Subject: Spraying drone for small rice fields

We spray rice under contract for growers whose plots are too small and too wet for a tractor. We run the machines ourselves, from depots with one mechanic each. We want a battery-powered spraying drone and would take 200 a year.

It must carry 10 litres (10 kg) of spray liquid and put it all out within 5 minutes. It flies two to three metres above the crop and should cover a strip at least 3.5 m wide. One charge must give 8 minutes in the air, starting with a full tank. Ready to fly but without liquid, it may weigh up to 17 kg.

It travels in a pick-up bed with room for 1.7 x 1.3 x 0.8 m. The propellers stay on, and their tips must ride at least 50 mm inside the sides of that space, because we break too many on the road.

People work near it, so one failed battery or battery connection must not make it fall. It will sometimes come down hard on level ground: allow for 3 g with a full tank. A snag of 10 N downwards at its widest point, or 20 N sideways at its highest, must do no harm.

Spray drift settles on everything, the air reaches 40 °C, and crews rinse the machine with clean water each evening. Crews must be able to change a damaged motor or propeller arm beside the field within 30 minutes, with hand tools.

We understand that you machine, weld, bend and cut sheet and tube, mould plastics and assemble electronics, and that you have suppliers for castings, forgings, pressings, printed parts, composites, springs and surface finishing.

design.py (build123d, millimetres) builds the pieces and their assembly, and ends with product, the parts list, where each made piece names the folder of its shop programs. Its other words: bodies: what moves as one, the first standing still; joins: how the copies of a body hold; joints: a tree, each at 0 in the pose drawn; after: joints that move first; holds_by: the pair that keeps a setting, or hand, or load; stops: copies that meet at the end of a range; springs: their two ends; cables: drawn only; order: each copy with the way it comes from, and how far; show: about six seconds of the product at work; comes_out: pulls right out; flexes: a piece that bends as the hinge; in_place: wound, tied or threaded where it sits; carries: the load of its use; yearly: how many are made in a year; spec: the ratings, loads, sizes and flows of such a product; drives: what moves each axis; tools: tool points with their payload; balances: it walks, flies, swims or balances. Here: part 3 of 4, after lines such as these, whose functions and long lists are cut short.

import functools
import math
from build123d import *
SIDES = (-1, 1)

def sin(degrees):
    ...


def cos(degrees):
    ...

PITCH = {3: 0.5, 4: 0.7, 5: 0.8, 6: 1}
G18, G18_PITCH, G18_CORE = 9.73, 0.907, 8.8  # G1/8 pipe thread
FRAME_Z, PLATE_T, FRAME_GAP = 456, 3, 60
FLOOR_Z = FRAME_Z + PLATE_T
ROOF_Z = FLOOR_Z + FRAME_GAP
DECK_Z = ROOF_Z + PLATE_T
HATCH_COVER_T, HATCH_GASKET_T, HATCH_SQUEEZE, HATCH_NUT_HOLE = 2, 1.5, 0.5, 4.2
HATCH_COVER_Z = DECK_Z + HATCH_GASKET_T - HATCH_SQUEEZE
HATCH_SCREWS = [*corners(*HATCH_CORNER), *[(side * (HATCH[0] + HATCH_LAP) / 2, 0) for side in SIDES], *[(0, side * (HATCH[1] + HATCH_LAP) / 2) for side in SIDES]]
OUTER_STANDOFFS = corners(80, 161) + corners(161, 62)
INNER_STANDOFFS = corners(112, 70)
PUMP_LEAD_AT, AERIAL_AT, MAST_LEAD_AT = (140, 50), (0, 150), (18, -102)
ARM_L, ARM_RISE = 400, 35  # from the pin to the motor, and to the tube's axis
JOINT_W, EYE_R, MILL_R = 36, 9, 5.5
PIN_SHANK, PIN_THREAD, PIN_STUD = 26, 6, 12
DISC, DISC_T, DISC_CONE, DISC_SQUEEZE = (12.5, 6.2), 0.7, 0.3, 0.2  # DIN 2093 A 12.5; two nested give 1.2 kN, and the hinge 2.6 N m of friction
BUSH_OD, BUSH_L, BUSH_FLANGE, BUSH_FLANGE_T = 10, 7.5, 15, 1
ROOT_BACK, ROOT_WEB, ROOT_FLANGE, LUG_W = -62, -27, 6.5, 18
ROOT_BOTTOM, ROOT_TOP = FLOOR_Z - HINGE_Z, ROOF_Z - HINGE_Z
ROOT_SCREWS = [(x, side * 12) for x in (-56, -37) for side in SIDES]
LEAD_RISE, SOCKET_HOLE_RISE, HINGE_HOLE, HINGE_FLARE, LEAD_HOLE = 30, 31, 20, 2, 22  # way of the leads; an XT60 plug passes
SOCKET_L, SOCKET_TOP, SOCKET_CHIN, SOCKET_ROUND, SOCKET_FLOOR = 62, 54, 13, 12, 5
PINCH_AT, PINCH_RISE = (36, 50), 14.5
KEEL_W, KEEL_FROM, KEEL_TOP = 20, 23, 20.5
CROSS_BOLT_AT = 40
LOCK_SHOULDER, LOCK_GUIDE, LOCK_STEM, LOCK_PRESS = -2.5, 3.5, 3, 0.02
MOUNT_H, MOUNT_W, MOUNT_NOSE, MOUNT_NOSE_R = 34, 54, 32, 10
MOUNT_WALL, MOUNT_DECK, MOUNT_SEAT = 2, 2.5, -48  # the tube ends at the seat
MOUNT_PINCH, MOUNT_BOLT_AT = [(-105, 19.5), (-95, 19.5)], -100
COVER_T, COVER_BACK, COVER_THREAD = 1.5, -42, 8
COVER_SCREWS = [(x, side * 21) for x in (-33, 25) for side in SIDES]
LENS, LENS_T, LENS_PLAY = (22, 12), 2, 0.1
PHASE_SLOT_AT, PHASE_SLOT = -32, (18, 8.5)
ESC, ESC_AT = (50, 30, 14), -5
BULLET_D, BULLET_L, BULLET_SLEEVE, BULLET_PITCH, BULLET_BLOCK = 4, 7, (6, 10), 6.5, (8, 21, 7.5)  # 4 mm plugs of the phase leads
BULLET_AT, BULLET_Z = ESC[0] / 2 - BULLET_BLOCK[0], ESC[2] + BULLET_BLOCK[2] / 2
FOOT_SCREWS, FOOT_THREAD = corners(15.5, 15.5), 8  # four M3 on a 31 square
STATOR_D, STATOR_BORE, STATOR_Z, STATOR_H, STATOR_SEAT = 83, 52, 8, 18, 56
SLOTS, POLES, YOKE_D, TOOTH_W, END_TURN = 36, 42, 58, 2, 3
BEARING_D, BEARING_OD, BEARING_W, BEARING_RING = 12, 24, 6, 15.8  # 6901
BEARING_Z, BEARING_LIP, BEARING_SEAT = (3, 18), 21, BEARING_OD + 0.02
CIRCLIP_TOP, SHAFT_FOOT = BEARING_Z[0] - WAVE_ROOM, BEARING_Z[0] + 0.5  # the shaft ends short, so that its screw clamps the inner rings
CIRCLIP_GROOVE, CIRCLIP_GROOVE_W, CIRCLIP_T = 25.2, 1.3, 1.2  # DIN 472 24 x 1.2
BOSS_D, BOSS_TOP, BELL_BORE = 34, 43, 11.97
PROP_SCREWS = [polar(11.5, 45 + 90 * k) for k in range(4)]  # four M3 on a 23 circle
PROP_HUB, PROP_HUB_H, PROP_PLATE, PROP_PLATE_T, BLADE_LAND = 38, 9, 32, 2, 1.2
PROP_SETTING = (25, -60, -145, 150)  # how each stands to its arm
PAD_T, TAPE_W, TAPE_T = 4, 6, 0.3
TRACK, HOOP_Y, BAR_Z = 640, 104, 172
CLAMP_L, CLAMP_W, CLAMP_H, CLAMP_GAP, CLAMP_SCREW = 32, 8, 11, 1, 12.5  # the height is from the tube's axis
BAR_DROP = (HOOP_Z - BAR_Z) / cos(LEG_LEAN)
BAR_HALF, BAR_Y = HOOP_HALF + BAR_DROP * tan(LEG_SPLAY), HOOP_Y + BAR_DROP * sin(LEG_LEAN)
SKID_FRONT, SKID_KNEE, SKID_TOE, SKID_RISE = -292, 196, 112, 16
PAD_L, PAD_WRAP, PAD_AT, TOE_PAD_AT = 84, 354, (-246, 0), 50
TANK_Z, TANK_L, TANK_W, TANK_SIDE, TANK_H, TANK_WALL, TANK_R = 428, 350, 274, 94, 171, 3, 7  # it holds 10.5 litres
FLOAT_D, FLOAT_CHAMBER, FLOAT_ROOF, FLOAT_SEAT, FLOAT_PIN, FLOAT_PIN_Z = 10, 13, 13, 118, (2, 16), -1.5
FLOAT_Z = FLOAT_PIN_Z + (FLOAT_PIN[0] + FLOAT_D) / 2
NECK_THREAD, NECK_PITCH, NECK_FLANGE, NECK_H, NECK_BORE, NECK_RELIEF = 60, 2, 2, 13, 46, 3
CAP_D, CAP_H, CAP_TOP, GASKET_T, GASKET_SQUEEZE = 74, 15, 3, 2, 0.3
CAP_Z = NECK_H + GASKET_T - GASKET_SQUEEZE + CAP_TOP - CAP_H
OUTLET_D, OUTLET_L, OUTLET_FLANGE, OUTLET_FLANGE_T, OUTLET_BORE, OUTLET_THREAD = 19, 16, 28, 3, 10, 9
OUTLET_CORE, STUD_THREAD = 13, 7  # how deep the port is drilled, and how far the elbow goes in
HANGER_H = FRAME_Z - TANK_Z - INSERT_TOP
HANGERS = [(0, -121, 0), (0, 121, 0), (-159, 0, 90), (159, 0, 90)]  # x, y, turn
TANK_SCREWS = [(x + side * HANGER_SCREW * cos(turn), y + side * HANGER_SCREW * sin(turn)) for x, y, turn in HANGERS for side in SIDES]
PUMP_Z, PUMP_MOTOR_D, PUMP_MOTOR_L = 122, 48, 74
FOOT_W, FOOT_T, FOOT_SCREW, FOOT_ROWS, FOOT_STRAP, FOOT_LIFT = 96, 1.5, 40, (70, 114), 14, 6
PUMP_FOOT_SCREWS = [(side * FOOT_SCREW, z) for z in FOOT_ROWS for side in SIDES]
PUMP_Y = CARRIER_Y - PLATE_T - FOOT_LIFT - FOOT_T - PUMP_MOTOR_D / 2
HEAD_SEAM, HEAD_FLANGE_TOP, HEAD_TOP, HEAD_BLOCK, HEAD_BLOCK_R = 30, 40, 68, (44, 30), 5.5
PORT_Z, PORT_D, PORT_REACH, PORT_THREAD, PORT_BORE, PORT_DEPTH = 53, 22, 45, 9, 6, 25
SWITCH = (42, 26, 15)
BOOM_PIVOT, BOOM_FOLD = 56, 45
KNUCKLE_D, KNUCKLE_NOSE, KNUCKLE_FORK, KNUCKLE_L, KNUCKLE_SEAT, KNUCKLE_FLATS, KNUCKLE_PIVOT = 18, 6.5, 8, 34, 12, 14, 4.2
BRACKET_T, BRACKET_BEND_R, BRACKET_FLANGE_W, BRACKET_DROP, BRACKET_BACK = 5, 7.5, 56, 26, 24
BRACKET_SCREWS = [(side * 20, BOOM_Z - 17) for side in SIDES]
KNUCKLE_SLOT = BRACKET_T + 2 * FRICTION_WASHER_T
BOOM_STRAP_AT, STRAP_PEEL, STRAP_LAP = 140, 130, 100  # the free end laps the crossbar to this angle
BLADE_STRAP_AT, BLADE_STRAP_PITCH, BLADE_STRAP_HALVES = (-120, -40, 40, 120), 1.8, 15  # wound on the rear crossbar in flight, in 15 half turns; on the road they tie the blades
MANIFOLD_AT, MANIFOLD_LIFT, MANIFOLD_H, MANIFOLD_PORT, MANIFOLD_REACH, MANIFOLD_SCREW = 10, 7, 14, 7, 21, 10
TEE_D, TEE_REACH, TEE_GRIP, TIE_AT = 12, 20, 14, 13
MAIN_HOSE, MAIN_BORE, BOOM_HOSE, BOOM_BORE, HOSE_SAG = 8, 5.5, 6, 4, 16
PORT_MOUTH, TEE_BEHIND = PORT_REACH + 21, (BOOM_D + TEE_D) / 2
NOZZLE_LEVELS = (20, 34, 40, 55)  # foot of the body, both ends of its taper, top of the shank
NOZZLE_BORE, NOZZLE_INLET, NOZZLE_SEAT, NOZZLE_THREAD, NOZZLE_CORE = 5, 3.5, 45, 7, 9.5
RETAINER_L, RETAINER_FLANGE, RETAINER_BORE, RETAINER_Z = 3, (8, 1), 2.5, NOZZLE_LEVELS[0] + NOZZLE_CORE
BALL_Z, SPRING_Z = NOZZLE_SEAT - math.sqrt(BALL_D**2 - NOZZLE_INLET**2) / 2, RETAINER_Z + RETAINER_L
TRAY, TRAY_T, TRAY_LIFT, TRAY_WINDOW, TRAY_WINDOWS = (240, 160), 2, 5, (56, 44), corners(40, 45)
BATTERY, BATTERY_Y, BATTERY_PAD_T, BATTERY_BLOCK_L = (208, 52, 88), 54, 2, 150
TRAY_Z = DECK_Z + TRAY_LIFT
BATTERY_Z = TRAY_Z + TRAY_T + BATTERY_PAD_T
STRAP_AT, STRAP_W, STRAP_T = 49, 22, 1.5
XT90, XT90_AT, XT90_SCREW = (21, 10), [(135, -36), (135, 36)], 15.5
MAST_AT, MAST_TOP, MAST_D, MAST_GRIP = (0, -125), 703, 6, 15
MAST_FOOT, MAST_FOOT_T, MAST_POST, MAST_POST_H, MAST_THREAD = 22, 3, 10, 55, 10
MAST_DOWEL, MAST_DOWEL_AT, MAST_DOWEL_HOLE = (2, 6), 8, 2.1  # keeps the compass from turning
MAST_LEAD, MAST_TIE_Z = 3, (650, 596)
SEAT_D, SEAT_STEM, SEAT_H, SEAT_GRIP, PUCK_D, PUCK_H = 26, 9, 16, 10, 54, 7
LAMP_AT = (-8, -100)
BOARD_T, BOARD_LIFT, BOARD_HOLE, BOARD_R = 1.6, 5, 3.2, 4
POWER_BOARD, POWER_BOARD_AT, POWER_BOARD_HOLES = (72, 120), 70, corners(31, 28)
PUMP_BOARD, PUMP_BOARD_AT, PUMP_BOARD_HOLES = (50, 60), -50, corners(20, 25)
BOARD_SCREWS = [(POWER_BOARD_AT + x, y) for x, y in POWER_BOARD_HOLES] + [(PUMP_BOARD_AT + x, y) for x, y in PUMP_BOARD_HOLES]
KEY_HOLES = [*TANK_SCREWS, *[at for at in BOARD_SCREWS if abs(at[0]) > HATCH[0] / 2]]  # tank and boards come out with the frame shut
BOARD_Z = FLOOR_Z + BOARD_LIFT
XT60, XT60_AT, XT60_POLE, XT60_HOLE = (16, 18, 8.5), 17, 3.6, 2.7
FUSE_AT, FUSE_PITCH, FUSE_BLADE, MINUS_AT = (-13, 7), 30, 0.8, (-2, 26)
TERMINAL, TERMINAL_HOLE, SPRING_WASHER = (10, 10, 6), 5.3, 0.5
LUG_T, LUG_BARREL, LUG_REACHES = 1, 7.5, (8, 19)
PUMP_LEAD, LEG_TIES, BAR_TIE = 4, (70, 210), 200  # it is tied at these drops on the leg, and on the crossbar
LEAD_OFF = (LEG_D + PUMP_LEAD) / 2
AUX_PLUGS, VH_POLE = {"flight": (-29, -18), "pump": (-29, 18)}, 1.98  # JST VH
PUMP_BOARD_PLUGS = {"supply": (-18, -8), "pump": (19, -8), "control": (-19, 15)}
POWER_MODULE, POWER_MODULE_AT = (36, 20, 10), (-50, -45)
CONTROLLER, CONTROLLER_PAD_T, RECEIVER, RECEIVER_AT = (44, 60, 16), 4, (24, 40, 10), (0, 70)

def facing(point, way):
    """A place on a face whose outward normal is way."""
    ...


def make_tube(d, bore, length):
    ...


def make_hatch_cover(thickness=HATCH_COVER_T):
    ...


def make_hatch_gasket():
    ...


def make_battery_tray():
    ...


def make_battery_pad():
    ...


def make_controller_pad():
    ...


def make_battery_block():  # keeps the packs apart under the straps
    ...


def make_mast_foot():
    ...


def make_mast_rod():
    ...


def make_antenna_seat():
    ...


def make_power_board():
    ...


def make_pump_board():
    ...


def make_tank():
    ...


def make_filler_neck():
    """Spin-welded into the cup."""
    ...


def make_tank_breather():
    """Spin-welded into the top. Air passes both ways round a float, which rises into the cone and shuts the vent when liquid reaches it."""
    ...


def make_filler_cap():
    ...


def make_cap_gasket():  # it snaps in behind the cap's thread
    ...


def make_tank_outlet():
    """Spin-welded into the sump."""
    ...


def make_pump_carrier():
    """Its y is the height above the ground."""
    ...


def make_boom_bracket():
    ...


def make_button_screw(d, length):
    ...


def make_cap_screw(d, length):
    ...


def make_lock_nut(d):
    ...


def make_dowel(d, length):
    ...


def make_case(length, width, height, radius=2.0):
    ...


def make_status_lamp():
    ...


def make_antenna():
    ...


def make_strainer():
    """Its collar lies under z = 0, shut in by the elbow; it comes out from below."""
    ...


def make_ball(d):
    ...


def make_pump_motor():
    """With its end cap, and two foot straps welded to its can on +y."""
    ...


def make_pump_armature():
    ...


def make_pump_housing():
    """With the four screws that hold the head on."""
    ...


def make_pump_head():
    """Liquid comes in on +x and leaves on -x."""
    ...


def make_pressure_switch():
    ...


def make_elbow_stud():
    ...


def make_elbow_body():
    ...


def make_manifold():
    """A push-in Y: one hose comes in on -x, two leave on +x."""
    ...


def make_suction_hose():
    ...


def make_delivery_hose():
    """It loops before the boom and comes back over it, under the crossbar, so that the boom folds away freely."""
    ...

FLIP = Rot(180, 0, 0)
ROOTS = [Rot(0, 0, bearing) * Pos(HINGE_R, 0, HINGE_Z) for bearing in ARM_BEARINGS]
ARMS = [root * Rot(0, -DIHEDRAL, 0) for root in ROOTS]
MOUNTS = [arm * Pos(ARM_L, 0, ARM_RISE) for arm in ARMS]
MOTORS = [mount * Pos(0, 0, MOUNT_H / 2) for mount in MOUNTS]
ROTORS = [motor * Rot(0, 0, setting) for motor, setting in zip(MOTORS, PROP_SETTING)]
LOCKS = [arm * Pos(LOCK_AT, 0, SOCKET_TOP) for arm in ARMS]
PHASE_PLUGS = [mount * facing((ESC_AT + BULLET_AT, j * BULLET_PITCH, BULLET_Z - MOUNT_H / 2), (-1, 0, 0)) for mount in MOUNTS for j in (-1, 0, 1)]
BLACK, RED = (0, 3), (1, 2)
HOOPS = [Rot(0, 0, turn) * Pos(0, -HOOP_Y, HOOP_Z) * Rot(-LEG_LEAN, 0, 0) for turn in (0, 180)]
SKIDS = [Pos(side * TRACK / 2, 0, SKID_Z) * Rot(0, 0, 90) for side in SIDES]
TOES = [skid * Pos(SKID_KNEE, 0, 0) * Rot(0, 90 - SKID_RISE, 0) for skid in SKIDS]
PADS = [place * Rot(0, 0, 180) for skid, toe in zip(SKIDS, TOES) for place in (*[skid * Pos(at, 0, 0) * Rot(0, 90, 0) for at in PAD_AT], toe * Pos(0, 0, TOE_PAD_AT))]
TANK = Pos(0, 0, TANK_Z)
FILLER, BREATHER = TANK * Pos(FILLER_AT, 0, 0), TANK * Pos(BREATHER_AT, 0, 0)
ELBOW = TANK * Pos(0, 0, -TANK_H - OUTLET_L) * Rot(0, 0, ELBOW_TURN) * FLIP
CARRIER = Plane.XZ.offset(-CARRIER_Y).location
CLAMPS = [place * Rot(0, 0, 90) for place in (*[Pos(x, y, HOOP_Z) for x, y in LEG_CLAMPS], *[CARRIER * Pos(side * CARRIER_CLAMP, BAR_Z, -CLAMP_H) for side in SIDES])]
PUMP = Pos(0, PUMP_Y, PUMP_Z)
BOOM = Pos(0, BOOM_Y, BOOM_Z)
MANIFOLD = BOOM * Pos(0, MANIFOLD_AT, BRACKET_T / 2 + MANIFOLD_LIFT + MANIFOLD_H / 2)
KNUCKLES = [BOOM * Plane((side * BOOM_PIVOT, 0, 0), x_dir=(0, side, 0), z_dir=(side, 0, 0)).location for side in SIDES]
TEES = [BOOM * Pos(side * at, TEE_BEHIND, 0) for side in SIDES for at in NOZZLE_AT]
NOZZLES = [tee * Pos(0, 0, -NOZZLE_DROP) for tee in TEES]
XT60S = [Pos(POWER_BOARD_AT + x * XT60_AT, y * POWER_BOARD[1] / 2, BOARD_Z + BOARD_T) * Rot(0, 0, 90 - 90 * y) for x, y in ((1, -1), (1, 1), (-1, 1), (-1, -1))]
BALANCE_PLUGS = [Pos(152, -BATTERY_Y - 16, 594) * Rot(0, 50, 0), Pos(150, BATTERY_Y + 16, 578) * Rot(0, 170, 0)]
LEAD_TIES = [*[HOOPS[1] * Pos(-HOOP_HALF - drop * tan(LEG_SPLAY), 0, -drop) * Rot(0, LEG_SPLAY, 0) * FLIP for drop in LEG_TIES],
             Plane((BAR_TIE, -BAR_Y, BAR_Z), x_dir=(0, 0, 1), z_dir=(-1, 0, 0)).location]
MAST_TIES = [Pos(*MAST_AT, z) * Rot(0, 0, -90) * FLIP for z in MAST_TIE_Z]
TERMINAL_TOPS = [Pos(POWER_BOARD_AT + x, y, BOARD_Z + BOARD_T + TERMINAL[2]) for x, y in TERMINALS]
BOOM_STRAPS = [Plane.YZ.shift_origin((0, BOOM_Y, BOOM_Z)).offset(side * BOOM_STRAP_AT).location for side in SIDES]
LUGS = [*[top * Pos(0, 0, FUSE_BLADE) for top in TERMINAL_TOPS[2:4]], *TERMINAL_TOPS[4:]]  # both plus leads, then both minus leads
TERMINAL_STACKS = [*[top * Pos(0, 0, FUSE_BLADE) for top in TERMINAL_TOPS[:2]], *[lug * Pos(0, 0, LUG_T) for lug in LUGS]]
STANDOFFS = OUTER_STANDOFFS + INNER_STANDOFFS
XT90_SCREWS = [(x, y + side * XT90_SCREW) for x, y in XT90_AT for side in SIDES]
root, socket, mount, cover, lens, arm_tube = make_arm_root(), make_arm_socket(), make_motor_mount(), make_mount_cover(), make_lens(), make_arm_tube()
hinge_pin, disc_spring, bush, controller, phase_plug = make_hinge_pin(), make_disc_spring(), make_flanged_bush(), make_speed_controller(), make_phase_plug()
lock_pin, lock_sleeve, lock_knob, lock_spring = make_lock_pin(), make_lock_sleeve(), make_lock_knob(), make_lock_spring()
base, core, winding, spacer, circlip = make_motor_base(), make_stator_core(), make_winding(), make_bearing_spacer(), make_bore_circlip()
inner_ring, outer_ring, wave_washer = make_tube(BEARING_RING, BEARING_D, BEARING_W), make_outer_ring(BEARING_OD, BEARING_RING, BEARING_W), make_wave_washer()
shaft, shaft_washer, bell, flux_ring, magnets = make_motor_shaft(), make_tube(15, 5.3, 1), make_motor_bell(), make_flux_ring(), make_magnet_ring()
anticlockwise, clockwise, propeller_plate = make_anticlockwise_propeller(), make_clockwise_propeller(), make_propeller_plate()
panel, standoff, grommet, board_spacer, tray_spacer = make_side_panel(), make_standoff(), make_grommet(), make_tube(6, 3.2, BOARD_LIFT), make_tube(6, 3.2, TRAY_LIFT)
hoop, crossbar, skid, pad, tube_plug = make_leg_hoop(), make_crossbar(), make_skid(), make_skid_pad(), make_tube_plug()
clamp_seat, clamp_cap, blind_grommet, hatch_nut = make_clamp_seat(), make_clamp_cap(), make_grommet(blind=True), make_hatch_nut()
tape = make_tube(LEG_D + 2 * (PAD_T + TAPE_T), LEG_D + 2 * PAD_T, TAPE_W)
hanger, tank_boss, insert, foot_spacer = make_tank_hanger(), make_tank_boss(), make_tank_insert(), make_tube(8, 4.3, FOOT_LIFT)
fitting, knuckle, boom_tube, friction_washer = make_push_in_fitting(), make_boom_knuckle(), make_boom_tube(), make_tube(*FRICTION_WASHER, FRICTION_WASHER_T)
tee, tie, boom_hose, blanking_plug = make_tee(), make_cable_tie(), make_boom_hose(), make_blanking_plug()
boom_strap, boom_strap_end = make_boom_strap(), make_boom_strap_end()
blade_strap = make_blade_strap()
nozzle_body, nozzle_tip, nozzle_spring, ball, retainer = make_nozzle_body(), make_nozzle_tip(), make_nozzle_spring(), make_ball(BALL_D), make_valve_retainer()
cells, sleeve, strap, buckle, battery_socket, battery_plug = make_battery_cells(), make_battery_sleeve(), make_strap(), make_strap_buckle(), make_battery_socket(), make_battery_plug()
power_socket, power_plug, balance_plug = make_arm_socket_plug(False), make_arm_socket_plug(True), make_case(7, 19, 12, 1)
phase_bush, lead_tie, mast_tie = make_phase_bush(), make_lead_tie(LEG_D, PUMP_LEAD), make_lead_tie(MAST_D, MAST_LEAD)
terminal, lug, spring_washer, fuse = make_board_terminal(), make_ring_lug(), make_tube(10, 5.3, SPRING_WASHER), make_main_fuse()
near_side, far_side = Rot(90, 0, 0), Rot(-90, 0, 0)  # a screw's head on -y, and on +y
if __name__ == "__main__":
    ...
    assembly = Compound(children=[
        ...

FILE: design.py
        *[Pos(x, y, FLOOR_Z) * standoff for x, y in STANDOFFS],  # Standoff
        *[Pos(x, y, FRAME_Z) * FLIP * make_button_screw(3, 10) for x, y in STANDOFFS],  # Lower standoff screw
        *[Pos(x, y, DECK_Z) * make_button_screw(3, 10) for x, y in OUTER_STANDOFFS],  # Upper standoff screw
        *[Pos(*at, z) * grommet for at, z in ((PUMP_LEAD_AT, FRAME_Z), (AERIAL_AT, FRAME_Z), (MAST_LEAD_AT, ROOF_Z))],  # Grommet
        *[Pos(x, y, ROOF_Z) * blind_grommet for x, y in KEY_HOLES],  # Blind grommet
        *[Pos(x, y, ROOF_Z) * hatch_nut for x, y in HATCH_SCREWS],  # Hatch nut
        Pos(0, 0, HATCH_COVER_Z - HATCH_GASKET_T) * make_hatch_gasket(),  # Hatch gasket-1
        Pos(0, 0, HATCH_COVER_Z) * make_hatch_cover(),  # Hatch cover-1
        *[Pos(x, y, HATCH_COVER_Z + HATCH_COVER_T) * make_button_screw(3, 8) for x, y in HATCH_SCREWS],  # Hatch screw
        *[place * root for place in ROOTS],  # Arm root
        *[place * Pos(x, y, ROOT_BOTTOM - PLATE_T) * FLIP * make_button_screw(4, 8) for place in ROOTS for x, y in ROOT_SCREWS],  # Lower root screw
        *[place * Pos(x, y, ROOT_TOP + PLATE_T) * make_button_screw(4, 8) for place in ROOTS for x, y in ROOT_SCREWS],  # Upper root screw
        *[place * turn * Pos(0, 0, LUG_W / 2) * bush for place in ROOTS for turn in (near_side, far_side)],  # Hinge bush

        *[ARMS[k] * socket for k in BLACK],  # Black socket
        *[ARMS[k] * socket for k in RED],  # Red socket
        *[arm * near_side * Pos(0, 0, LUG_W / 2 + BUSH_FLANGE_T) * hinge_pin for arm in ARMS],  # Hinge pin
        *[arm * far_side * Pos(0, 0, JOINT_W / 2 + j * DISC_T) * disc_spring for arm in ARMS for j in (0, 1)],  # Disc spring
        *[arm * far_side * Pos(0, 0, JOINT_W / 2 + 2 * DISC_T + DISC_CONE - DISC_SQUEEZE) * make_lock_nut(PIN_THREAD) for arm in ARMS],  # Hinge nut
        *[place * lock_sleeve for place in LOCKS],  # Lock sleeve
        *[place * lock_pin for place in LOCKS],  # Lock pin
        *[place * lock_knob for place in LOCKS],  # Lock knob
        *[place * Pos(0, 0, LOCK_SHOULDER) * lock_spring for place in LOCKS],  # Lock spring
        *[arm * Pos(SOCKET_FLOOR, 0, ARM_RISE) * arm_tube for arm in ARMS],  # Arm tube
        *[arm * Pos(x, -KEEL_W / 2, PINCH_RISE) * near_side * make_cap_screw(4, 20) for arm in ARMS for x in PINCH_AT],  # Socket screw
        *[arm * Pos(CROSS_BOLT_AT, -JOINT_W / 2, ARM_RISE) * near_side * make_cap_screw(3, 40) for arm in ARMS],  # Cross bolt
        *[arm * Pos(CROSS_BOLT_AT, JOINT_W / 2, ARM_RISE) * far_side * make_lock_nut(3) for arm in ARMS],  # Cross nut
        *[MOUNTS[k] * mount for k in BLACK],  # Black mount
        *[MOUNTS[k] * mount for k in RED],  # Red mount
        *[place * Pos(x, y, -MOUNT_H / 2) * FLIP * make_button_screw(3, 30) for place in MOUNTS for x, y in MOUNT_PINCH],  # Mount screw
        *[place * Pos(MOUNT_BOLT_AT, 0, MOUNT_H / 2) * make_cap_screw(3, 40) for place in MOUNTS],  # Mount bolt
        *[place * Pos(MOUNT_BOLT_AT, 0, -MOUNT_H / 2) * FLIP * make_lock_nut(3) for place in MOUNTS],  # Mount nut
        *[place * Pos(MOUNT_NOSE - LENS_T, 0, 0) * Rot(0, 90, 0) * lens for place in MOUNTS],  # Lens
        *[place * Pos(PHASE_SLOT_AT, 0, MOUNT_H / 2 - MOUNT_DECK) * phase_bush for place in MOUNTS],  # Phase bush
        *[place * Pos(0, 0, -MOUNT_H / 2 - COVER_T) * cover for place in MOUNTS],  # Mount cover
        *[place * Pos(x, y, -MOUNT_H / 2 - COVER_T) * FLIP * make_button_screw(3, 8) for place in MOUNTS for x, y in COVER_SCREWS],  # Cover screw
        *[place * Pos(ESC_AT, 0, -MOUNT_H / 2) * controller for place in MOUNTS],  # Speed controller
        *[place * phase_plug for place in PHASE_PLUGS],  # Phase plug

        *[motor * base for motor in MOTORS],  # Motor base
        *[motor * Pos(x, y, -MOUNT_DECK) * FLIP * make_button_screw(3, 8) for motor in MOTORS for x, y in FOOT_SCREWS],  # Motor screw
        *[motor * core for motor in MOTORS],  # Stator core
        *[motor * winding for motor in MOTORS],  # Stator winding
        *[motor * Pos(0, 0, z) * outer_ring for motor in MOTORS for z in BEARING_Z],  # Motor bearing outer ring
        *[motor * Pos(0, 0, z) * inner_ring for motor in MOTORS for z in BEARING_Z],  # Motor bearing inner ring
        *[motor * Pos(0, 0, BEARING_Z[0] + BEARING_W) * spacer for motor in MOTORS],  # Bearing spacer
        *[motor * Pos(0, 0, CIRCLIP_TOP) * wave_washer for motor in MOTORS],  # Wave washer
        *[motor * Pos(0, 0, CIRCLIP_TOP - CIRCLIP_T) * circlip for motor in MOTORS],  # Bearing circlip
        *[rotor * shaft for rotor in ROTORS],  # Motor shaft
        *[rotor * Pos(0, 0, BEARING_Z[0] - 1) * shaft_washer for rotor in ROTORS],  # Shaft washer
        *[rotor * Pos(0, 0, BEARING_Z[0] - 1) * FLIP * make_button_screw(5, 10) for rotor in ROTORS],  # Shaft screw
        *[rotor * bell for rotor in ROTORS],  # Motor bell
        *[rotor * flux_ring for rotor in ROTORS],  # Flux ring
        *[rotor * magnets for rotor in ROTORS],  # Magnet ring
        *[rotor * Pos(0, 0, BOSS_TOP) * anticlockwise for rotor in ROTORS[::2]],  # Anticlockwise propeller
        *[rotor * Pos(0, 0, BOSS_TOP) * clockwise for rotor in ROTORS[1::2]],  # Clockwise propeller
        *[rotor * Pos(0, 0, BOSS_TOP + PROP_HUB_H) * propeller_plate for rotor in ROTORS],  # Propeller plate
        *[rotor * Pos(x, y, BOSS_TOP + PROP_HUB_H + PROP_PLATE_T) * make_button_screw(3, 20) for rotor in ROTORS for x, y in PROP_SCREWS],  # Propeller screw

        *[place * hoop for place in HOOPS],  # Leg hoop
        *[place * Pos(0, 0, -BAR_DROP) * crossbar for place in HOOPS],  # Crossbar
        *[place * skid for place in SKIDS],  # Skid
        *[place * pad for place in PADS],  # Skid pad
        *[place * Pos(0, 0, side * (PAD_L - TAPE_W) / 2 - TAPE_W / 2) * tape for place in PADS for side in SIDES],  # Pad tape
        *[toe * Pos(0, 0, SKID_TOE) * tube_plug for toe in TOES],  # Skid plug
        *[place * lead_tie for place in LEAD_TIES],  # Lead tie
        *[place * mast_tie for place in MAST_TIES],  # Mast tie
        *[place * clamp_seat for place in CLAMPS],  # Clamp seat
        *[place * FLIP * clamp_cap for place in CLAMPS],  # Clamp cap
        *[place * Pos(side * CLAMP_SCREW, 0, -CLAMP_H) * FLIP * make_button_screw(3, 16) for place in CLAMPS for side in SIDES],  # Clamp screw
        *[place * Pos(side * CLAMP_SCREW, 0, CLAMP_H + PLATE_T) * make_button_screw(3, 8) for place in CLAMPS for side in SIDES],  # Seat screw

        TANK * make_tank(),  # Tank-1
        *[Pos(x, y, FRAME_Z - HANGER_H / 2) * Rot(0, 0, turn) * hanger for x, y, turn in HANGERS],  # Tank hanger
        *[TANK * Pos(x, y) * tank_boss for x, y in TANK_SCREWS],  # Tank boss
        *[TANK * Pos(x, y) * insert for x, y in TANK_SCREWS],  # Tank insert
        *[Pos(x, y, FLOOR_Z) * make_button_screw(4, 35) for x, y in TANK_SCREWS],  # Tank screw
        FILLER * make_filler_neck(),  # Filler neck-1
        FILLER * Pos(0, 0, CAP_Z) * make_filler_cap(),  # Filler cap-1
        FILLER * Pos(0, 0, NECK_H - GASKET_SQUEEZE) * make_cap_gasket(),  # Cap gasket-1
        BREATHER * make_tank_breather(),  # Tank breather-1
        BREATHER * Pos(0, 0, FLOAT_Z) * make_ball(FLOAT_D),  # Vent float-1
        BREATHER * Pos(0, FLOAT_PIN[1] / 2, FLOAT_PIN_Z) * near_side * make_dowel(*FLOAT_PIN),  # Float pin-1
        TANK * Pos(0, 0, -TANK_H) * make_tank_outlet(),  # Tank outlet-1
        TANK * Pos(0, 0, OUTLET_CORE - OUTLET_L - TANK_H) * make_strainer(),  # Strainer-1
        ELBOW * make_elbow_stud(),  # Elbow stud-1
        ELBOW * make_elbow_body(),  # Elbow body-1

        CARRIER * make_pump_carrier(),  # Pump carrier-1
        *[CARRIER * Pos(x, z, PLATE_T) * foot_spacer for x, z in PUMP_FOOT_SCREWS],  # Pump spacer
        *[CARRIER * Pos(x, z, PLATE_T + FOOT_LIFT + FOOT_T) * make_button_screw(4, 16) for x, z in PUMP_FOOT_SCREWS],  # Foot screw
        *[CARRIER * Pos(x, z) * FLIP * make_lock_nut(4) for x, z in PUMP_FOOT_SCREWS],  # Foot nut
        PUMP * make_pump_motor(),  # Pump motor-1
        PUMP * make_pump_armature(),  # Pump armature-1
        PUMP * make_pump_housing(),  # Pump housing-1
        PUMP * make_pump_head(),  # Pump head-1
        PUMP * Pos(0, 0, HEAD_TOP) * make_pressure_switch(),  # Pressure switch-1
        *[PUMP * facing((side * PORT_REACH, 0, PORT_Z), (side, 0, 0)) * fitting for side in SIDES],  # Port fitting
        Location() * make_suction_hose(),  # Suction hose-1
        Location() * make_delivery_hose(),  # Delivery hose-1

        BOOM * make_boom_bracket(),  # Boom bracket-1
        *[CARRIER * Pos(x, z, PLATE_T) * make_button_screw(4, 14) for x, z in BRACKET_SCREWS],  # Bracket screw
        *[CARRIER * Pos(x, z, -BRACKET_T) * FLIP * make_lock_nut(4) for x, z in BRACKET_SCREWS],  # Bracket nut
        MANIFOLD * make_manifold(),  # Manifold-1
        BOOM * Pos(MANIFOLD_SCREW, MANIFOLD_AT, BRACKET_T / 2) * make_tube(6, 3.2, MANIFOLD_LIFT),  # Manifold spacer-1
        BOOM * Pos(MANIFOLD_SCREW, MANIFOLD_AT, -BRACKET_T / 2) * FLIP * make_button_screw(3, 30),  # Manifold screw-1
        MANIFOLD * Pos(MANIFOLD_SCREW, 0, MANIFOLD_H / 2) * make_lock_nut(3),  # Manifold nut-1
        *[place * knuckle for place in KNUCKLES],  # Boom knuckle
        *[BOOM * Pos(side * BOOM_PIVOT, 0, z) * friction_washer for side in SIDES for z in (BRACKET_T / 2, -KNUCKLE_SLOT / 2)],  # Friction washer
        *[BOOM * Pos(side * BOOM_PIVOT, 0, -KNUCKLE_FLATS / 2) * FLIP * make_button_screw(4, 20) for side in SIDES],  # Knuckle bolt
        *[BOOM * Pos(side * BOOM_PIVOT, 0, KNUCKLE_FLATS / 2) * make_lock_nut(4) for side in SIDES],  # Knuckle nut
        *[place * Pos(0, 0, KNUCKLE_SEAT) * boom_tube for place in KNUCKLES],  # Boom tube
        *[place * boom_strap for place in BOOM_STRAPS],  # Boom strap
        *[place * boom_strap_end for place in BOOM_STRAPS],  # Boom strap end
        *[Pos(x, BAR_Y, BAR_Z) * Rot(0, 90, 0) * blade_strap for x in BLADE_STRAP_AT],  # Blade strap
        *[place * tee for place in TEES],  # Tee
        *[place * Pos(side * TIE_AT, -TEE_BEHIND, 0) * tie for place in TEES for side in SIDES],  # Cable tie
        *[TEES[k] * boom_hose for k in (1, 2, 3, 4)],  # Boom hose
        *[place * facing((side * TEE_REACH, 0, 0), (side, 0, 0)) * blanking_plug for side, place in zip(SIDES, TEES[2::3])],  # Blanking plug
        *[place * nozzle_body for place in NOZZLES],  # Nozzle body
        *[place * nozzle_tip for place in NOZZLES],  # Nozzle tip
        *[place * Pos(0, 0, RETAINER_Z) * retainer for place in NOZZLES],  # Valve retainer
        *[place * Pos(0, 0, SPRING_Z) * nozzle_spring for place in NOZZLES],  # Nozzle spring
        *[place * Pos(0, 0, BALL_Z) * ball for place in NOZZLES],  # Nozzle ball

        Pos(POWER_BOARD_AT, 0, BOARD_Z) * make_power_board(),  # Power board-1
        Pos(PUMP_BOARD_AT, 0, BOARD_Z) * make_pump_board(),  # Pump board-1
        *[Pos(x, y, FLOOR_Z) * board_spacer for x, y in BOARD_SCREWS],  # Board spacer
        *[Pos(x, y, BOARD_Z + BOARD_T) * make_button_screw(3, 14) for x, y in BOARD_SCREWS],  # Board screw
        *[Pos(x, y, FRAME_Z) * FLIP * make_lock_nut(3) for x, y in BOARD_SCREWS],  # Board nut
        *[place * power_socket for place in XT60S],  # Power socket
        *[place * power_plug for place in XT60S],  # Power plug
        *[place * Pos(0, 0, -TERMINAL[2]) * terminal for place in TERMINAL_TOPS],  # Board terminal
        *[top * Pos(FUSE_PITCH / 2, 0, 0) * Rot(0, 0, 90) * fuse for top in TERMINAL_TOPS[:2]],  # Main fuse
        *[place * lug for place in LUGS],  # Ring lug
        *[place * spring_washer for place in TERMINAL_STACKS],  # Terminal washer
        *[place * Pos(0, 0, SPRING_WASHER) * make_button_screw(5, 8) for place in TERMINAL_STACKS],  # Terminal screw
        Pos(0, 0, FLOOR_Z) * make_controller_pad(),  # Controller pad-1
        Pos(0, 0, FLOOR_Z + CONTROLLER_PAD_T) * make_case(*CONTROLLER, 4),  # Flight controller-1
        Pos(*RECEIVER_AT, FLOOR_Z) * make_case(*RECEIVER),  # Receiver-1
        Pos(*POWER_MODULE_AT, FLOOR_Z) * make_case(*POWER_MODULE),  # Power module-1
        *[Pos(x, y, DECK_Z) * battery_socket for x, y in XT90_AT],  # Battery socket
        *[Pos(x, y, DECK_Z + 3) * make_button_screw(3, 12) for x, y in XT90_SCREWS],  # Battery socket screw

        *[Pos(x, y, ROOF_Z) * FLIP * make_lock_nut(3) for x, y in XT90_SCREWS],  # Battery socket nut
        *[Pos(x, y, DECK_Z + 3) * battery_plug for x, y in XT90_AT],  # Battery plug
        *[place * balance_plug for place in BALANCE_PLUGS],  # Balance plug
        *[Pos(x, y, DECK_Z) * tray_spacer for x, y in INNER_STANDOFFS],  # Tray spacer
        Pos(0, 0, TRAY_Z) * make_battery_tray(),  # Battery tray-1
        *[Pos(x, y, TRAY_Z + TRAY_T) * make_button_screw(3, 16) for x, y in INNER_STANDOFFS],  # Tray screw
        Pos(0, 0, TRAY_Z + TRAY_T) * make_battery_pad(),  # Battery pad-1
        Pos(0, 0, BATTERY_Z) * make_battery_block(),  # Battery block-1
        *[Pos(0, side * BATTERY_Y, BATTERY_Z) * cells for side in SIDES],  # Battery cells
        *[Pos(0, side * BATTERY_Y, BATTERY_Z) * sleeve for side in SIDES],  # Battery sleeve
        *[Pos(side * STRAP_AT, 0, TRAY_Z) * strap for side in SIDES],  # Strap
        *[Pos(side * STRAP_AT, 0, TRAY_Z) * buckle for side in SIDES],  # Strap buckle
        Pos(*MAST_AT, DECK_Z) * make_mast_foot(),  # Mast foot-1
        Pos(*MAST_AT, ROOF_Z) * FLIP * make_button_screw(4, 10),  # Mast screw-1
        Pos(MAST_AT[0], MAST_AT[1] + MAST_DOWEL_AT, ROOF_Z) * make_dowel(*MAST_DOWEL),  # Mast dowel-1
        Pos(*MAST_AT, DECK_Z + MAST_POST_H - MAST_GRIP) * make_mast_rod(),  # Mast rod-1
        Pos(*MAST_AT, MAST_TOP - PUCK_H - SEAT_H) * make_antenna_seat(),  # Antenna seat-1
        Pos(*MAST_AT, MAST_TOP - PUCK_H) * make_antenna(),  # Antenna-1
        Pos(*LAMP_AT, DECK_Z) * make_status_lamp(),  # Status lamp-1
    ])


def where(place, x=0.0, y=0.0, z=0.0):
    """A point of a place's own frame, in the product's."""
    return [round(v, 4) for v in (place * Pos(x, y, z)).position]


def way(place, x=0.0, y=0.0, z=1.0):
    """A direction of a place's own frame, in the product's."""
    return [round(v, 6) for v in ((place * Pos(x, y, z)).position - place.position).normalized()]


def copies(name, count, group=0):
    """The names of count copies; group says which run of them."""
    return [f"{name}-{group * count + k + 1}" for k in range(count)]


def pairs(firsts, seconds, how):
    """Joins each of firsts to its share of seconds."""
    return [[first, seconds[k * len(seconds) // len(firsts)], how] for k, first in enumerate(firsts)]


def put(names, towards=(0, 0, 1), travel=60):
    return {"put": [names] if isinstance(names, str) else names, "from": list(towards), "travel": travel}


def route(names, *moves):
    """For what goes in round a corner; the moves lead from its place outward."""
    return {"put": names, "path": [list(move) for move in moves]}


def each(names, towards=(0, 0, 1), travel=60):
    return [put(name, towards, travel) for name in names]


def wound(names, how="wound"):
    return [{"put": [name], "in_place": how} for name in names]


def group(name, steps, towards=(0, 0, 1), travel=60):
    return [{"group": name, "steps": steps}, put("@" + name, towards, travel)]


def made(folder, material, finish, **more):
    return {"folder": folder, "material": material, "finish": finish, **more}


def bought(name, material, finish, grams, **more):
    return {"bought": name, "material": material, "finish": finish, "grams": grams, **more}


def standard(name):
    return {"bought": name, "finish": "stainless steel"}


def thread(male, d, pitch, start, end):
    return {"male": male, "d": d, "pitch": pitch, "from": list(start), "to": list(end)}


def cable(d, finish, *points):
    """Each point is (body, place, direction)."""
    return {"d": d, "finish": finish, "through": [[body, list(at), list(heading)] for body, at, heading in points]}


def on_frame(*points):
    return [("frame", at, heading) for at, heading in points]


ALUMINIUM, SHEET, LAMINATE, ACETAL = "aluminium 6061-T6", "aluminium 5052-H32", "phenolic laminate", "acetal (POM)"
CARBON, BLACK_METAL, RED_METAL, BRIGHT = "#202124 plastic", "#26272a anodised", "#cf2a35 anodised", "aluminium"
RED_LEAD, BLACK_LEAD, GREY_LEAD, NATURAL = "#b8232b plastic", "black rubber", "grey plastic", "#e3e7e2 plastic"
PX, NX, PY, NY, PZ, NZ = (1, 0, 0), (-1, 0, 0), (0, 1, 0), (0, -1, 0), (0, 0, 1), (0, 0, -1)
FOUR, HALVES = range(4), ("left", "right")
SOCKETS = ["Black socket-1", "Red socket-1", "Red socket-2", "Black socket-2"]
MOTOR_MOUNTS = [name.replace("socket", "mount") for name in SOCKETS]
PROPELLERS = ["Anticlockwise propeller-1", "Clockwise propeller-1", "Anticlockwise propeller-2", "Clockwise propeller-2"]
SPIN = (1, -1, 1, -1)
# A bow in the leads to the left and to the right arms gives the 50 mm that folding takes: x, y, z, heading
SLACK = [[(14, 124, 479, 170), (-58, 76, 492, 180)], [(52, 116, 492, 85), (92, 136, 503, -20)]]
BOOM_FIRST = [{"right strap": STRAP_PEEL, "right boom": BOOM_FOLD}, {}, {}, {"left strap": STRAP_PEEL, "left boom": BOOM_FOLD}]  # the front blades pass where the boom was
STOWED = [(90 - setting) % 180 for setting in PROP_SETTING]  # the blades lie across the arm before it folds
STATOR = "wound stator 8318, 36 slots, 120 rpm/V, 58 A, for a brushless motor"
PUMP_UNIT = "diaphragm pump with brushed DC motor 48 V 60 W, 3600 rpm, 4 L/min, 5 bar, nylon head, Santoprene diaphragm, G1/4 ports, pressure switch and feet"
TANK_BOSS = "blind spin-weld boss for a 13 mm hole, HDPE, with moulded-in brass insert M4"
BOOM_STRAP = "back-to-back hook-and-loop strap 22 x 150"
PROPELLER = "carbon fibre propeller 30 x 10.5 inch, {}, balanced, rated 5000 rpm, bore 10, four M3 on 23"
PACK, ELBOW_NAME = "lithium polymer battery 12S 44.4 V 8 Ah 25C, with balance lead", "push-in swivel elbow G1/4 for 8 mm hose, with sealing ring, for water, 10 bar"


def arm_steps(k):
    n, out, up, side, far, down = k + 1, way(ARMS[k], 1, 0, 0), way(ARMS[k]), way(ARMS[k], 0, -1, 0), way(ARMS[k], 0, 1, 0), way(ARMS[k], 0, 0, -1)
    rings = [[f"Motor bearing {ring} ring-{2 * k + j}" for ring in ("outer", "inner")] for j in (1, 2)]
    rotor = [put(f"Flux ring-{n}"), put(f"Magnet ring-{n}", up), put(f"Motor bell-{n}", up), put(f"Motor shaft-{n}", up)]
    motor = [put(f"Motor base-{n}"), put(rings[1], down), put(f"Bearing spacer-{n}", down), put(rings[0], down), put(f"Wave washer-{n}", down), put(f"Bearing circlip-{n}", down),
             put([f"Stator core-{n}", f"Stator winding-{n}"], up), *group(f"rotor {n}", rotor, up), put(f"Shaft washer-{n}", down), put(f"Shaft screw-{n}", down)]
    lid = [put(f"Mount cover-{n}"), put(f"Speed controller-{n}", up), put(copies("Phase plug", 3, k), way(ARMS[k], -1, 0, 0))]
    lock = [put(f"Lock sleeve-{n}"), put(f"Lock spring-{n}", down), put(f"Lock pin-{n}", down), put(f"Lock knob-{n}", up)]
    pod = [put(MOTOR_MOUNTS[k]), put(f"Lens-{n}", out), put(f"Phase bush-{n}", down), *group(f"motor {n}", motor, up), put(copies("Motor screw", 4, k), down), *group(f"cover {n}", lid, down), put(copies("Cover screw", 4, k), down)]
    arm = [put(SOCKETS[k]), put(f"Arm tube-{n}", out, 80), put(f"Cross bolt-{n}", side), put(f"Cross nut-{n}", far), put(copies("Socket screw", 2, k), side),
           *group(f"pod {n}", pod, out, 80), put(f"Mount bolt-{n}", up), put(f"Mount nut-{n}", down), put(copies("Mount screw", 2, k), down)]
    x, y, _ = where(XT60S[k], 0, 15)
    plug = route([f"Power plug-{n}"], (0, math.copysign(15, y), 0), (0, 0, 32), (-x, -y, 0), (0, 0, 60))  # it comes through the root with its leads, and is plugged in by way of the hatch
    return [*group(f"arm {n}", arm, out), put(f"Hinge pin-{n}", side), *each([*copies("Disc spring", 2, k), f"Hinge nut-{n}"], far, 20), *group(f"lock {n}", lock, up), plug]


def propeller_steps(k):
    return [*each([PROPELLERS[k], f"Propeller plate-{k + 1}"], way(ARMS[k])), put(copies("Propeller screw", 4, k), way(ARMS[k]))]


def boom_steps(j):
    n, out = j + 1, (SIDES[j], 0, 0)
    steps = [put(f"Boom knuckle-{n}"), put(f"Boom tube-{n}", out)]
    for m in range(3 * j + 1, 3 * j + 4):
        nozzle = [put(f"Nozzle body-{m}"), *each([f"{part}-{m}" for part in ("Nozzle ball", "Nozzle spring", "Valve retainer", "Nozzle tip")], NZ, 30)]
        steps += [put(f"Tee-{m}", PY), *wound(copies("Cable tie", 2, m - 1), "tied"), *group(f"nozzle {m}", nozzle, NZ)]
    steps += [put(f"Blanking plug-{n}", out), *wound(copies("Boom hose", 2, j), "threaded")]
    return [{"group": f"{HALVES[j]} boom", "steps": steps}, route([f"@{HALVES[j]} boom"], (20 * SIDES[j], 0, 0), (0, 30, 0), (600 * SIDES[j], 0, 0)),
            route(copies("Friction washer", 2, j), (0, -15, 0), (20 * SIDES[j], 0, 0), (0, 0, -200)), put(f"Knuckle bolt-{n}", NZ, 200), route([f"Knuckle nut-{n}"], (0, 0, 10), (0, 60, 0), (0, 0, -200))]


def gear_steps():
    steps = [put(copies("Skid", 2))]
    for j in (0, 1):
        steps += group(f"hoop {j + 1}", [put(f"Leg hoop-{j + 1}"), put(f"Crossbar-{j + 1}", way(HOOPS[j], 0, 0, -1), 200)], way(HOOPS[j]))
    return [*steps, put(copies("Skid plug", 2), way(TOES[0])), *wound(copies("Skid pad", 6)), *wound(copies("Pad tape", 12))]


def frame_steps():
    steps = [put("Lower plate-1"), put(copies("Grommet", 2)), put(copies("Clamp seat", 8), NZ), put(copies("Seat screw", 16)), put(copies("Standoff", 12)), put(copies("Lower standoff screw", 12), NZ, 20)]
    for k in FOUR:
        bushes = [put(name, way(ROOTS[k], 0, side, 0), 20) for name, side in zip(copies("Hinge bush", 2, k), SIDES)]
        steps += group(f"root {k + 1}", [put(f"Arm root-{k + 1}"), *bushes])
    power_board = [put("Power board-1"), put(copies("Power socket", 4)), put(copies("Board terminal", 6))]
    return [*steps, put(copies("Lower root screw", 16), NZ, 20), put(copies("Board spacer", 8)), *group("power board", power_board), put("Pump board-1"),
            put(copies("Main fuse", 2)), put(copies("Ring lug", 4)), put(copies("Terminal washer", 6)),
            put(copies("Board screw", 8)), put(copies("Board nut", 8), NZ, 20), *each(["Controller pad-1", "Flight controller-1", "Receiver-1", "Power module-1"])]


def tank_steps():
    breather = [put("Tank breather-1"), put("Vent float-1", NZ), put("Float pin-1", NY)]
    return [put("Tank-1"), put(copies("Tank boss", 8) + copies("Tank insert", 8)), put("Filler neck-1"), *group("breather", breather), put("Tank outlet-1", NZ), put(copies("Tank hanger", 4))]


def pump_steps():
    return [put(["Pump motor-1", "Pump armature-1", "Pump housing-1", "Pump head-1", "Pressure switch-1"]), put("Port fitting-1", NX), put("Port fitting-2", PX)]


def carrier_steps():
    return [put("Pump carrier-1"), put(copies("Clamp seat", 2, 4), PY), put(copies("Seat screw", 4, 4), NY), put("Boom bracket-1", PY), put(copies("Bracket screw", 2), NY), put(copies("Bracket nut", 2), PY)]


def deck_steps():
    mast = [put("Mast foot-1"), put("Mast dowel-1", NZ), *each(["Mast rod-1", "Antenna seat-1", "Antenna-1"])]
    return [put("Upper plate-1"), put(copies("Hatch nut", 8), NZ), put("Grommet-3"), put(copies("Battery socket", 2)), put(copies("Battery socket screw", 4)), put(copies("Battery socket nut", 4), NZ),
            put("Status lamp-1"), *group("mast", mast), put("Mast screw-1", NZ)]


def arm_leads(k):
    """Minus, plus and signal from the frame, through the root, the hinge and the tube to the speed controller; then its three phases.
    Across the hinge they run in one stiff sleeve, which guards them and pushes them back into the frame as the arm is raised."""
    body, root, arm, mount, plug, leads = f"arm {k + 1}", ROOTS[k], ARMS[k], MOUNTS[k], XT60S[k], []
    ahead, right = (-1, 1, 1, -1)[k], k < 2
    bow = [Pos(x, ahead * y, z) * Rot(0, 0, ahead * heading) for x, y, z, heading in SLACK[right]]
    in_arm = [(CROSS_BOLT_AT + 20 - ARM_L, 0), (MOUNT_BOLT_AT, 7), (ESC_AT - ESC[0] / 2, 0)]  # under one cross bolt and beside the other
    for d, finish, y, z in ((4.5, BLACK_LEAD, -2.6, 0.5), (4.5, RED_LEAD, 2.6, 0.5), (2.5, GREY_LEAD, 0, -3.1)):
        if y:
            start = where(plug, -math.copysign(XT60_POLE, y), XT60[1] / 2, XT60[2] / 2)
        else:
            start = (17 if right else 11, ahead * CONTROLLER[1] / 2, FLOOR_Z + 16)
        leads.append(cable(d, finish, *on_frame((start, (0, ahead, 0)), *[(where(place, 0, y, z), way(place, 1, 0, 0)) for place in bow], (where(root, ROOT_BACK, y, LEAD_RISE + z), way(root, 1, 0, 0))),
                           (body, where(arm, SOCKET_FLOOR + 10, y, LEAD_RISE + z), way(arm, 1, 0, 0)),
                           *[(body, where(mount, x, y + aside, LEAD_RISE - ARM_RISE + z), way(arm, 1, 0, 0)) for x, aside in in_arm]))
    leads.append(cable(10, BLACK_LEAD, ("frame", where(root, ROOT_BACK, 0, LEAD_RISE), way(root, 1, 0, 0)), (body, where(arm, SOCKET_FLOOR + 10, 0, LEAD_RISE), way(arm, 1, 0, 0))))  # the braided sleeve
    for j, phase in zip((-1, 0, 1), PHASE_PLUGS[3 * k:]):
        leads.append(cable(4.5, BLACK_LEAD, (body, where(phase, z=BULLET_SLEEVE[1]), way(phase)), (body, where(mount, PHASE_SLOT_AT + 15, 5.5 * j, BULLET_Z - MOUNT_H / 2), way(phase)),
                           (body, where(mount, PHASE_SLOT_AT, 4.7 * j, MOUNT_H / 2 - 1), way(arm)), (body, where(MOTORS[k], PHASE_SLOT_AT, 4.7 * j, STATOR_Z - END_TURN + 0.5), way(arm))))
    return leads


def battery_leads():
    """Each pack has its own plug, pair of leads and fuse; plus is the inner pole."""
    leads, pole = [], 5.5
    for j, (side, (x, y)) in enumerate(zip(SIDES, XT90_AT)):
        for finish, off, lug in ((RED_LEAD, -side * pole, LUGS[j]), (BLACK_LEAD, side * pole, LUGS[2 + j])):
            leads.append(cable(6, finish, *on_frame(((BATTERY[0] / 2, side * BATTERY_Y + off, BATTERY_Z + 66), (1, 0, -0.3)), ((x, y + off, DECK_Z + 23), NZ))))
            leads.append(cable(6, finish, *on_frame(((x, y + off, DECK_Z - 15), (-0.1, -0.3 * side, -1)), (where(lug, LUG_REACHES[1], 0, LUG_BARREL / 2 - LUG_T), NX))))
        leads.append(cable(3, RED_LEAD, *on_frame(((BATTERY[0] / 2, side * (BATTERY_Y + 16), BATTERY_Z + 74), (1, 0, -0.6)), (where(BALANCE_PLUGS[j]), way(BALANCE_PLUGS[j])))))
    return leads


def control_leads():
    top, case_z, half_x, half_y = BOARD_Z + BOARD_T, FLOOR_Z + 12, CONTROLLER[0] / 2, CONTROLLER[1] / 2
    supply, pump, control = [(PUMP_BOARD_AT + x, y, top) for x, y in PUMP_BOARD_PLUGS.values()]
    for_flight, for_pump = [(POWER_BOARD_AT + x, y) for x, y in AUX_PLUGS.values()]
    (module_x, module_y), poles = POWER_MODULE_AT, ((RED_LEAD, VH_POLE), (BLACK_LEAD, -VH_POLE))
    *leg, bar = [(where(tie, LEAD_OFF), way(tie)) for tie in LEAD_TIES]
    mast = [(where(tie, (MAST_D + MAST_LEAD) / 2), NZ) for tie in MAST_TIES]
    switch_z = PUMP_Z + HEAD_TOP + SWITCH[2] / 2
    return [
        *[cable(2, finish, *on_frame(((for_pump[0], for_pump[1] + pole, top), PZ), ((-14, 5 + pole, 508), (-1, -0.3, 0)), ((supply[0], supply[1] + pole, top), NZ))) for finish, pole in poles],
        *[cable(2, finish, *on_frame(((for_flight[0], for_flight[1] + pole, top), PZ), ((-10, -32 + pole, 500), (-1, -0.3, 0)), ((module_x - 10, module_y + pole, FLOOR_Z + POWER_MODULE[2]), NZ)))
          for finish, pole in poles],
        cable(2.5, GREY_LEAD, *on_frame(((module_x + POWER_MODULE[0] / 2, module_y, FLOOR_Z + 6), PX), ((-14, -half_y, case_z), PY))),
        cable(3, GREY_LEAD, *on_frame((control, PZ), ((control[0] + 18, control[1], 486), PX), ((-half_x, control[1], case_z + 4), (1, 0, -0.3)))),
        cable(2.5, GREY_LEAD, *on_frame(((0, half_y, case_z), PY), ((0, RECEIVER_AT[1] - RECEIVER[1] / 2, FLOOR_Z + 7), PY))),
        cable(1.5, GREY_LEAD, *on_frame(((0, RECEIVER_AT[1] + RECEIVER[1] / 2, FLOOR_Z + 6), PY), ((0, AERIAL_AT[1] - 14, FLOOR_Z + 12), PY), ((*AERIAL_AT, FRAME_Z), NZ), ((*AERIAL_AT, FRAME_Z - 40), NZ))),
        cable(MAST_LEAD, BLACK_LEAD, *on_frame(((MAST_AT[0] - PUCK_D / 2, MAST_AT[1], MAST_TOP - PUCK_H / 2), (-1, 0, -1)), ((-28, MAST_AT[1] - 2, MAST_TOP - 26), (1, 0, -1)), *mast,
                                       ((7, MAST_AT[1] - 6, DECK_Z + 50), (0.4, 0.2, -1)), ((MAST_LEAD_AT[0], MAST_LEAD_AT[1] - 1.6, DECK_Z + 3), NZ),
                                       ((MAST_LEAD_AT[0], MAST_LEAD_AT[1] - 1.6, ROOF_Z - 3), NZ), ((12, -78, 500), (-0.2, 1, -0.2)), ((3, -half_y, case_z), PY))),
        cable(2, BLACK_LEAD, *on_frame(((LAMP_AT[0] + 9, LAMP_AT[1], DECK_Z + 12), PX), ((MAST_LEAD_AT[0], MAST_LEAD_AT[1] + 1.8, DECK_Z + 3), NZ), ((MAST_LEAD_AT[0], MAST_LEAD_AT[1] + 1.8, ROOF_Z - 3), NZ),
                                       ((8, -78, 505), (-0.2, 1, -0.2)), ((-3, -half_y, case_z), PY))),
        cable(PUMP_LEAD, RED_LEAD, *on_frame((pump, PZ), ((0, 22, 499), (1, 1, 0)), ((PUMP_LEAD_AT[0] - 40, PUMP_LEAD_AT[1] + 2, 497), (1, 0, -0.2)), ((*PUMP_LEAD_AT, FLOOR_Z + 2), NZ), ((*PUMP_LEAD_AT, FRAME_Z - 2), NZ),
                                     ((175, 72, 438), (1, 0.5, 0)), *leg, ((250, 95, BAR_Z + 22), NY), ((240, -105, BAR_Z + 14), NY), bar, ((110, -BAR_Y - 12, BAR_Z + 22), (-1, -0.3, 0.1)),
                                     ((SWITCH[0] / 2, PUMP_Y, switch_z), NX))),
        cable(PUMP_LEAD, BLACK_LEAD, *on_frame(((-SWITCH[0] / 2, PUMP_Y - 6, switch_z), (-1, -0.3, 0)), ((-42, PUMP_Y - 22, PUMP_Z + 45), NZ), ((-PUMP_MOTOR_D / 2 * cos(30), PUMP_Y - PUMP_MOTOR_D / 2 * sin(30), PUMP_Z - 55), (1, 0.5, -0.6)))),
    ]


def feed_hoses():
    """6 mm hoses from the manifold across the boom's hinges: the left one arches back over the boom, the right one hangs in a coil."""
    left, right = [(where(MANIFOLD, MANIFOLD_REACH, side * MANIFOLD_PORT), PX) for side in SIDES]
    return [
        cable(BOOM_HOSE, BLACK_LEAD, *on_frame(left, ((100, -122, 172), (1, 0.1, 0.15)), ((150, -122, 208), PZ), ((90, -124, 244), NX), ((-20, -122, 205), (-1, 0, -0.55)), ((-95, -100, 168), (-1, 0, -0.5))),
              ("left boom", where(TEES[0], TEE_REACH), NX)),
        cable(BOOM_HOSE, BLACK_LEAD, *on_frame(right, ((170, -104, 172), (1, 0, -0.1)), ((236, -100, 118), NZ), ((172, -96, 52), NX), ((108, -100, 108), PZ)), ("right boom", where(TEES[3], -TEE_REACH), PX)),
    ]


product = {
    "name": "Four-rotor crop sprayer, 10 litres",
    "yearly": 200,
    "balances": True,
    "pieces": {
        "Lower plate": made("lower_plate", LAMINATE, CARBON),
        "Upper plate": made("upper_plate", LAMINATE, CARBON),
        "Hatch cover": made("hatch_cover", LAMINATE, CARBON),
        "Hatch gasket": made("hatch_gasket", "foam", "black rubber"),
        "Side panel": made("side_panel", LAMINATE, CARBON),
        "Standoff": made("standoff", ALUMINIUM, BLACK_METAL),
        "Arm root": made("arm_root", ALUMINIUM, BLACK_METAL),
        "Black socket": made("arm_socket", ALUMINIUM, BLACK_METAL),
        "Red socket": made("arm_socket", ALUMINIUM, RED_METAL),
        "Hinge pin": made("hinge_pin", "stainless steel 303", "stainless steel", threads=[thread(True, PIN_THREAD, PITCH[PIN_THREAD], (0, 0, -PIN_SHANK - PIN_STUD), (0, 0, -PIN_SHANK - 1.5))]),
        "Lock pin": made("lock_pin", "stainless steel 303", "stainless steel"),
        "Lock sleeve": made("lock_sleeve", "stainless steel 303", "stainless steel"),
        "Lock knob": made("lock_knob", ALUMINIUM, RED_METAL),
        "Lock spring": made("lock_spring", "stainless steel 304", "stainless steel"),
        "Arm tube": made("arm_tube", "aluminium 7075-T6", BLACK_METAL),
        "Black mount": made("motor_mount", ALUMINIUM, BLACK_METAL),
        "Red mount": made("motor_mount", ALUMINIUM, RED_METAL),
        "Mount cover": made("mount_cover", SHEET, BLACK_METAL),
        "Lens": made("lens", "acrylic", "#dfe3e6 plastic"),
        "Motor base": made("motor_base", ALUMINIUM, BLACK_METAL),
        "Bearing spacer": made("bearing_spacer", ALUMINIUM, BRIGHT),
        "Motor shaft": made("motor_shaft", "stainless steel 303", "stainless steel"),
        "Motor bell": made("motor_bell", ALUMINIUM, BLACK_METAL),
        "Flux ring": made("flux_ring", "mild steel S235", "#26272a paint"),
        "Propeller plate": made("propeller_plate", SHEET, BLACK_METAL),
        "Leg hoop": made("leg_hoop", ALUMINIUM, BRIGHT),
        "Crossbar": made("crossbar", ALUMINIUM, BRIGHT),
        "Skid": made("skid", ALUMINIUM, BRIGHT),
        "Clamp seat": made("clamp_seat", ALUMINIUM, BLACK_METAL),
        "Clamp cap": made("clamp_cap", ALUMINIUM, BLACK_METAL),
        "Tank": made("tank", "HDPE", NATURAL),
        "Tank hanger": made("tank_hanger", ALUMINIUM, BLACK_METAL),
        "Filler neck": made("filler_neck", "HDPE", NATURAL, threads=[thread(True, NECK_THREAD, NECK_PITCH, (0, 0, NECK_H), (0, 0, NECK_FLANGE + NECK_RELIEF))]),
        "Filler cap": made("filler_cap", "PP", "#1487d6 plastic", threads=[thread(False, NECK_THREAD, NECK_PITCH, (0, 0, 0), (0, 0, CAP_H - CAP_TOP - NECK_RELIEF))]),
        "Cap gasket": made("cap_gasket", "rubber EPDM", "black rubber"),
        "Tank outlet": made("tank_outlet", "HDPE", NATURAL),
        "Tank breather": made("tank_breather", "HDPE", NATURAL),
        "Pump carrier": made("pump_carrier", LAMINATE, CARBON),
        "Boom bracket": made("boom_bracket", SHEET, BLACK_METAL),
        "Boom knuckle": made("boom_knuckle", "aluminium 7075-T6", RED_METAL),
        "Boom tube": made("boom_tube", "aluminium 7075-T6", BLACK_METAL),
        "Nozzle body": made("nozzle_body", ACETAL, "black plastic", threads=[thread(False, G18, G18_PITCH, (0, 0, NOZZLE_LEVELS[0]), (0, 0, NOZZLE_LEVELS[0] + NOZZLE_THREAD))]),
        "Valve retainer": made("valve_retainer", ACETAL, "black plastic"),
        "Nozzle spring": made("nozzle_spring", "stainless steel 304", "stainless steel"),
        "Power board": made("power_board", "FR4", "green plastic"),
        "Pump board": made("pump_board", "FR4", "green plastic"),
        "Controller pad": made("controller_pad", "foam", "dark grey rubber"),
        "Battery tray": made("battery_tray", LAMINATE, CARBON),
        "Battery pad": made("battery_pad", "foam", "black rubber"),
        "Battery block": made("battery_block", "foam", "black rubber"),
        "Mast foot": made("mast_foot", ALUMINIUM, BLACK_METAL),
        "Mast rod": made("mast_rod", "aluminium 7075-T6", BLACK_METAL),
        "Antenna seat": made("antenna_seat", ALUMINIUM, BLACK_METAL),

        "Anticlockwise propeller": bought(PROPELLER.format("anticlockwise"), "carbon fibre", CARBON, 110),
        "Clockwise propeller": bought(PROPELLER.format("clockwise"), "carbon fibre", CARBON, 110),
        "Stator core": bought(STATOR, "electrical steel", "steel", 210),
        "Stator winding": bought(STATOR, "copper", "copper", 80),
        "Magnet ring": bought("rotor magnet set 91 x 84 x 18, 42 poles, NdFeB in a cage", "neodymium", "nickel", 90),
        "Motor bearing outer ring": {"bought": "BEARING 6901"},
        "Motor bearing inner ring": {"bought": "BEARING 6901"},
        "Wave washer": bought("wave spring washer for bearing 6901, 23.6 x 19.6 x 0.3, 35 N at 1 mm, free 2 mm", "spring steel", "bright steel", 0.3, flexible=True),
        "Bearing circlip": bought("bore circlip DIN 472 24 x 1.2, groove 25.2 x 1.3", "spring steel", "blackened spring steel", 1.4, flexible=True),
        "Shaft washer": bought("large washer ISO7093 M5, 15 x 1, stainless", "stainless steel 304", "stainless steel", 1.2),
        "Hinge bush": bought("flanged plain bush 8 x 10 x 7.5, flange 15, plastic", "filled pa6 with solid lubricant", "dark grey plastic", 0.45),
        "Disc spring": bought("disc spring DIN 2093 A, 12.5 x 6.2 x 0.7, 660 N, stainless", "stainless spring steel 301", "stainless steel", 0.51, flexible=True),
        "Speed controller": bought("brushless speed controller 80 A, 6-14S, potted, with lamp and 4 mm sockets, 50 x 30 x 14", "aluminium", "black paint", 60),
        "Phase plug": bought("bullet plug 4 mm, 70 A, with insulating sleeve", "brass", "black plastic", 1.5),
        "Power module": bought("power module 9-100 V to 5 V 3 A, potted, with voltage output for a flight controller", "ABS", "black plastic", 16),
        "Flight controller": bought("flight controller 5 V 2 W with gyroscopes, accelerometers and barometer", "ABS", "dark grey plastic", 45),
        "Receiver": bought("radio receiver 2.4 GHz, 5 V", "ABS", "black plastic", 12),
        "Antenna": bought("satellite receiver and compass, 54 mm puck, 5 V", "ABS", "black plastic", 28),
        "Status lamp": bought("status LED module 5 V 0.5 W", "PC", "#3d6cf0 plastic", 8),
        "Battery cells": bought(PACK, "lithium polymer", "#e6e6e0 plastic", 1880),
        "Battery sleeve": bought(PACK, "PVC", "#1c6fd0 plastic", 25),
        "Strap": bought("hook-and-loop strap 22 x 600", "fabric", "#d2b21c plastic", 12, flexible=True),
        "Strap buckle": bought("strap loop for 22 mm webbing", "acetal", "black plastic", 2),
        "Boom strap": bought(BOOM_STRAP, "fabric", "#d2b21c plastic", 1.5, flexible=True),
        "Boom strap end": bought(BOOM_STRAP, "fabric", "#d2b21c plastic", 1, flexible=True),
        "Blade strap": bought("back-to-back hook-and-loop strap 22 x 750", "fabric", "#d2b21c plastic", 13, flexible=True),
        "Battery socket": bought("XT90 panel socket, 90 A, 180 A peak", "PA6", "#e9b020 plastic", 11),
        "Battery plug": bought("XT90-S anti-spark plug, 90 A, 180 A peak", "PA6", "#e9b020 plastic", 10),
        "Balance plug": bought("balance plug, 14 ways in two rows", "PA6", "white plastic", 1),
        "Power socket": bought("XT60 board socket, 60 A", "PA6", "#e9b020 plastic", 4),
        "Power plug": bought("XT60 plug, 60 A", "PA6", "#e9b020 plastic", 3.5),
        "Board terminal": bought("solder terminal M5, 10 x 10 x 6, eight pins, tinned", "brass", "tin", 4.5, threads=[thread(False, 5, PITCH[5], (0, 0, TERMINAL[2]), (0, 0, 0))]),
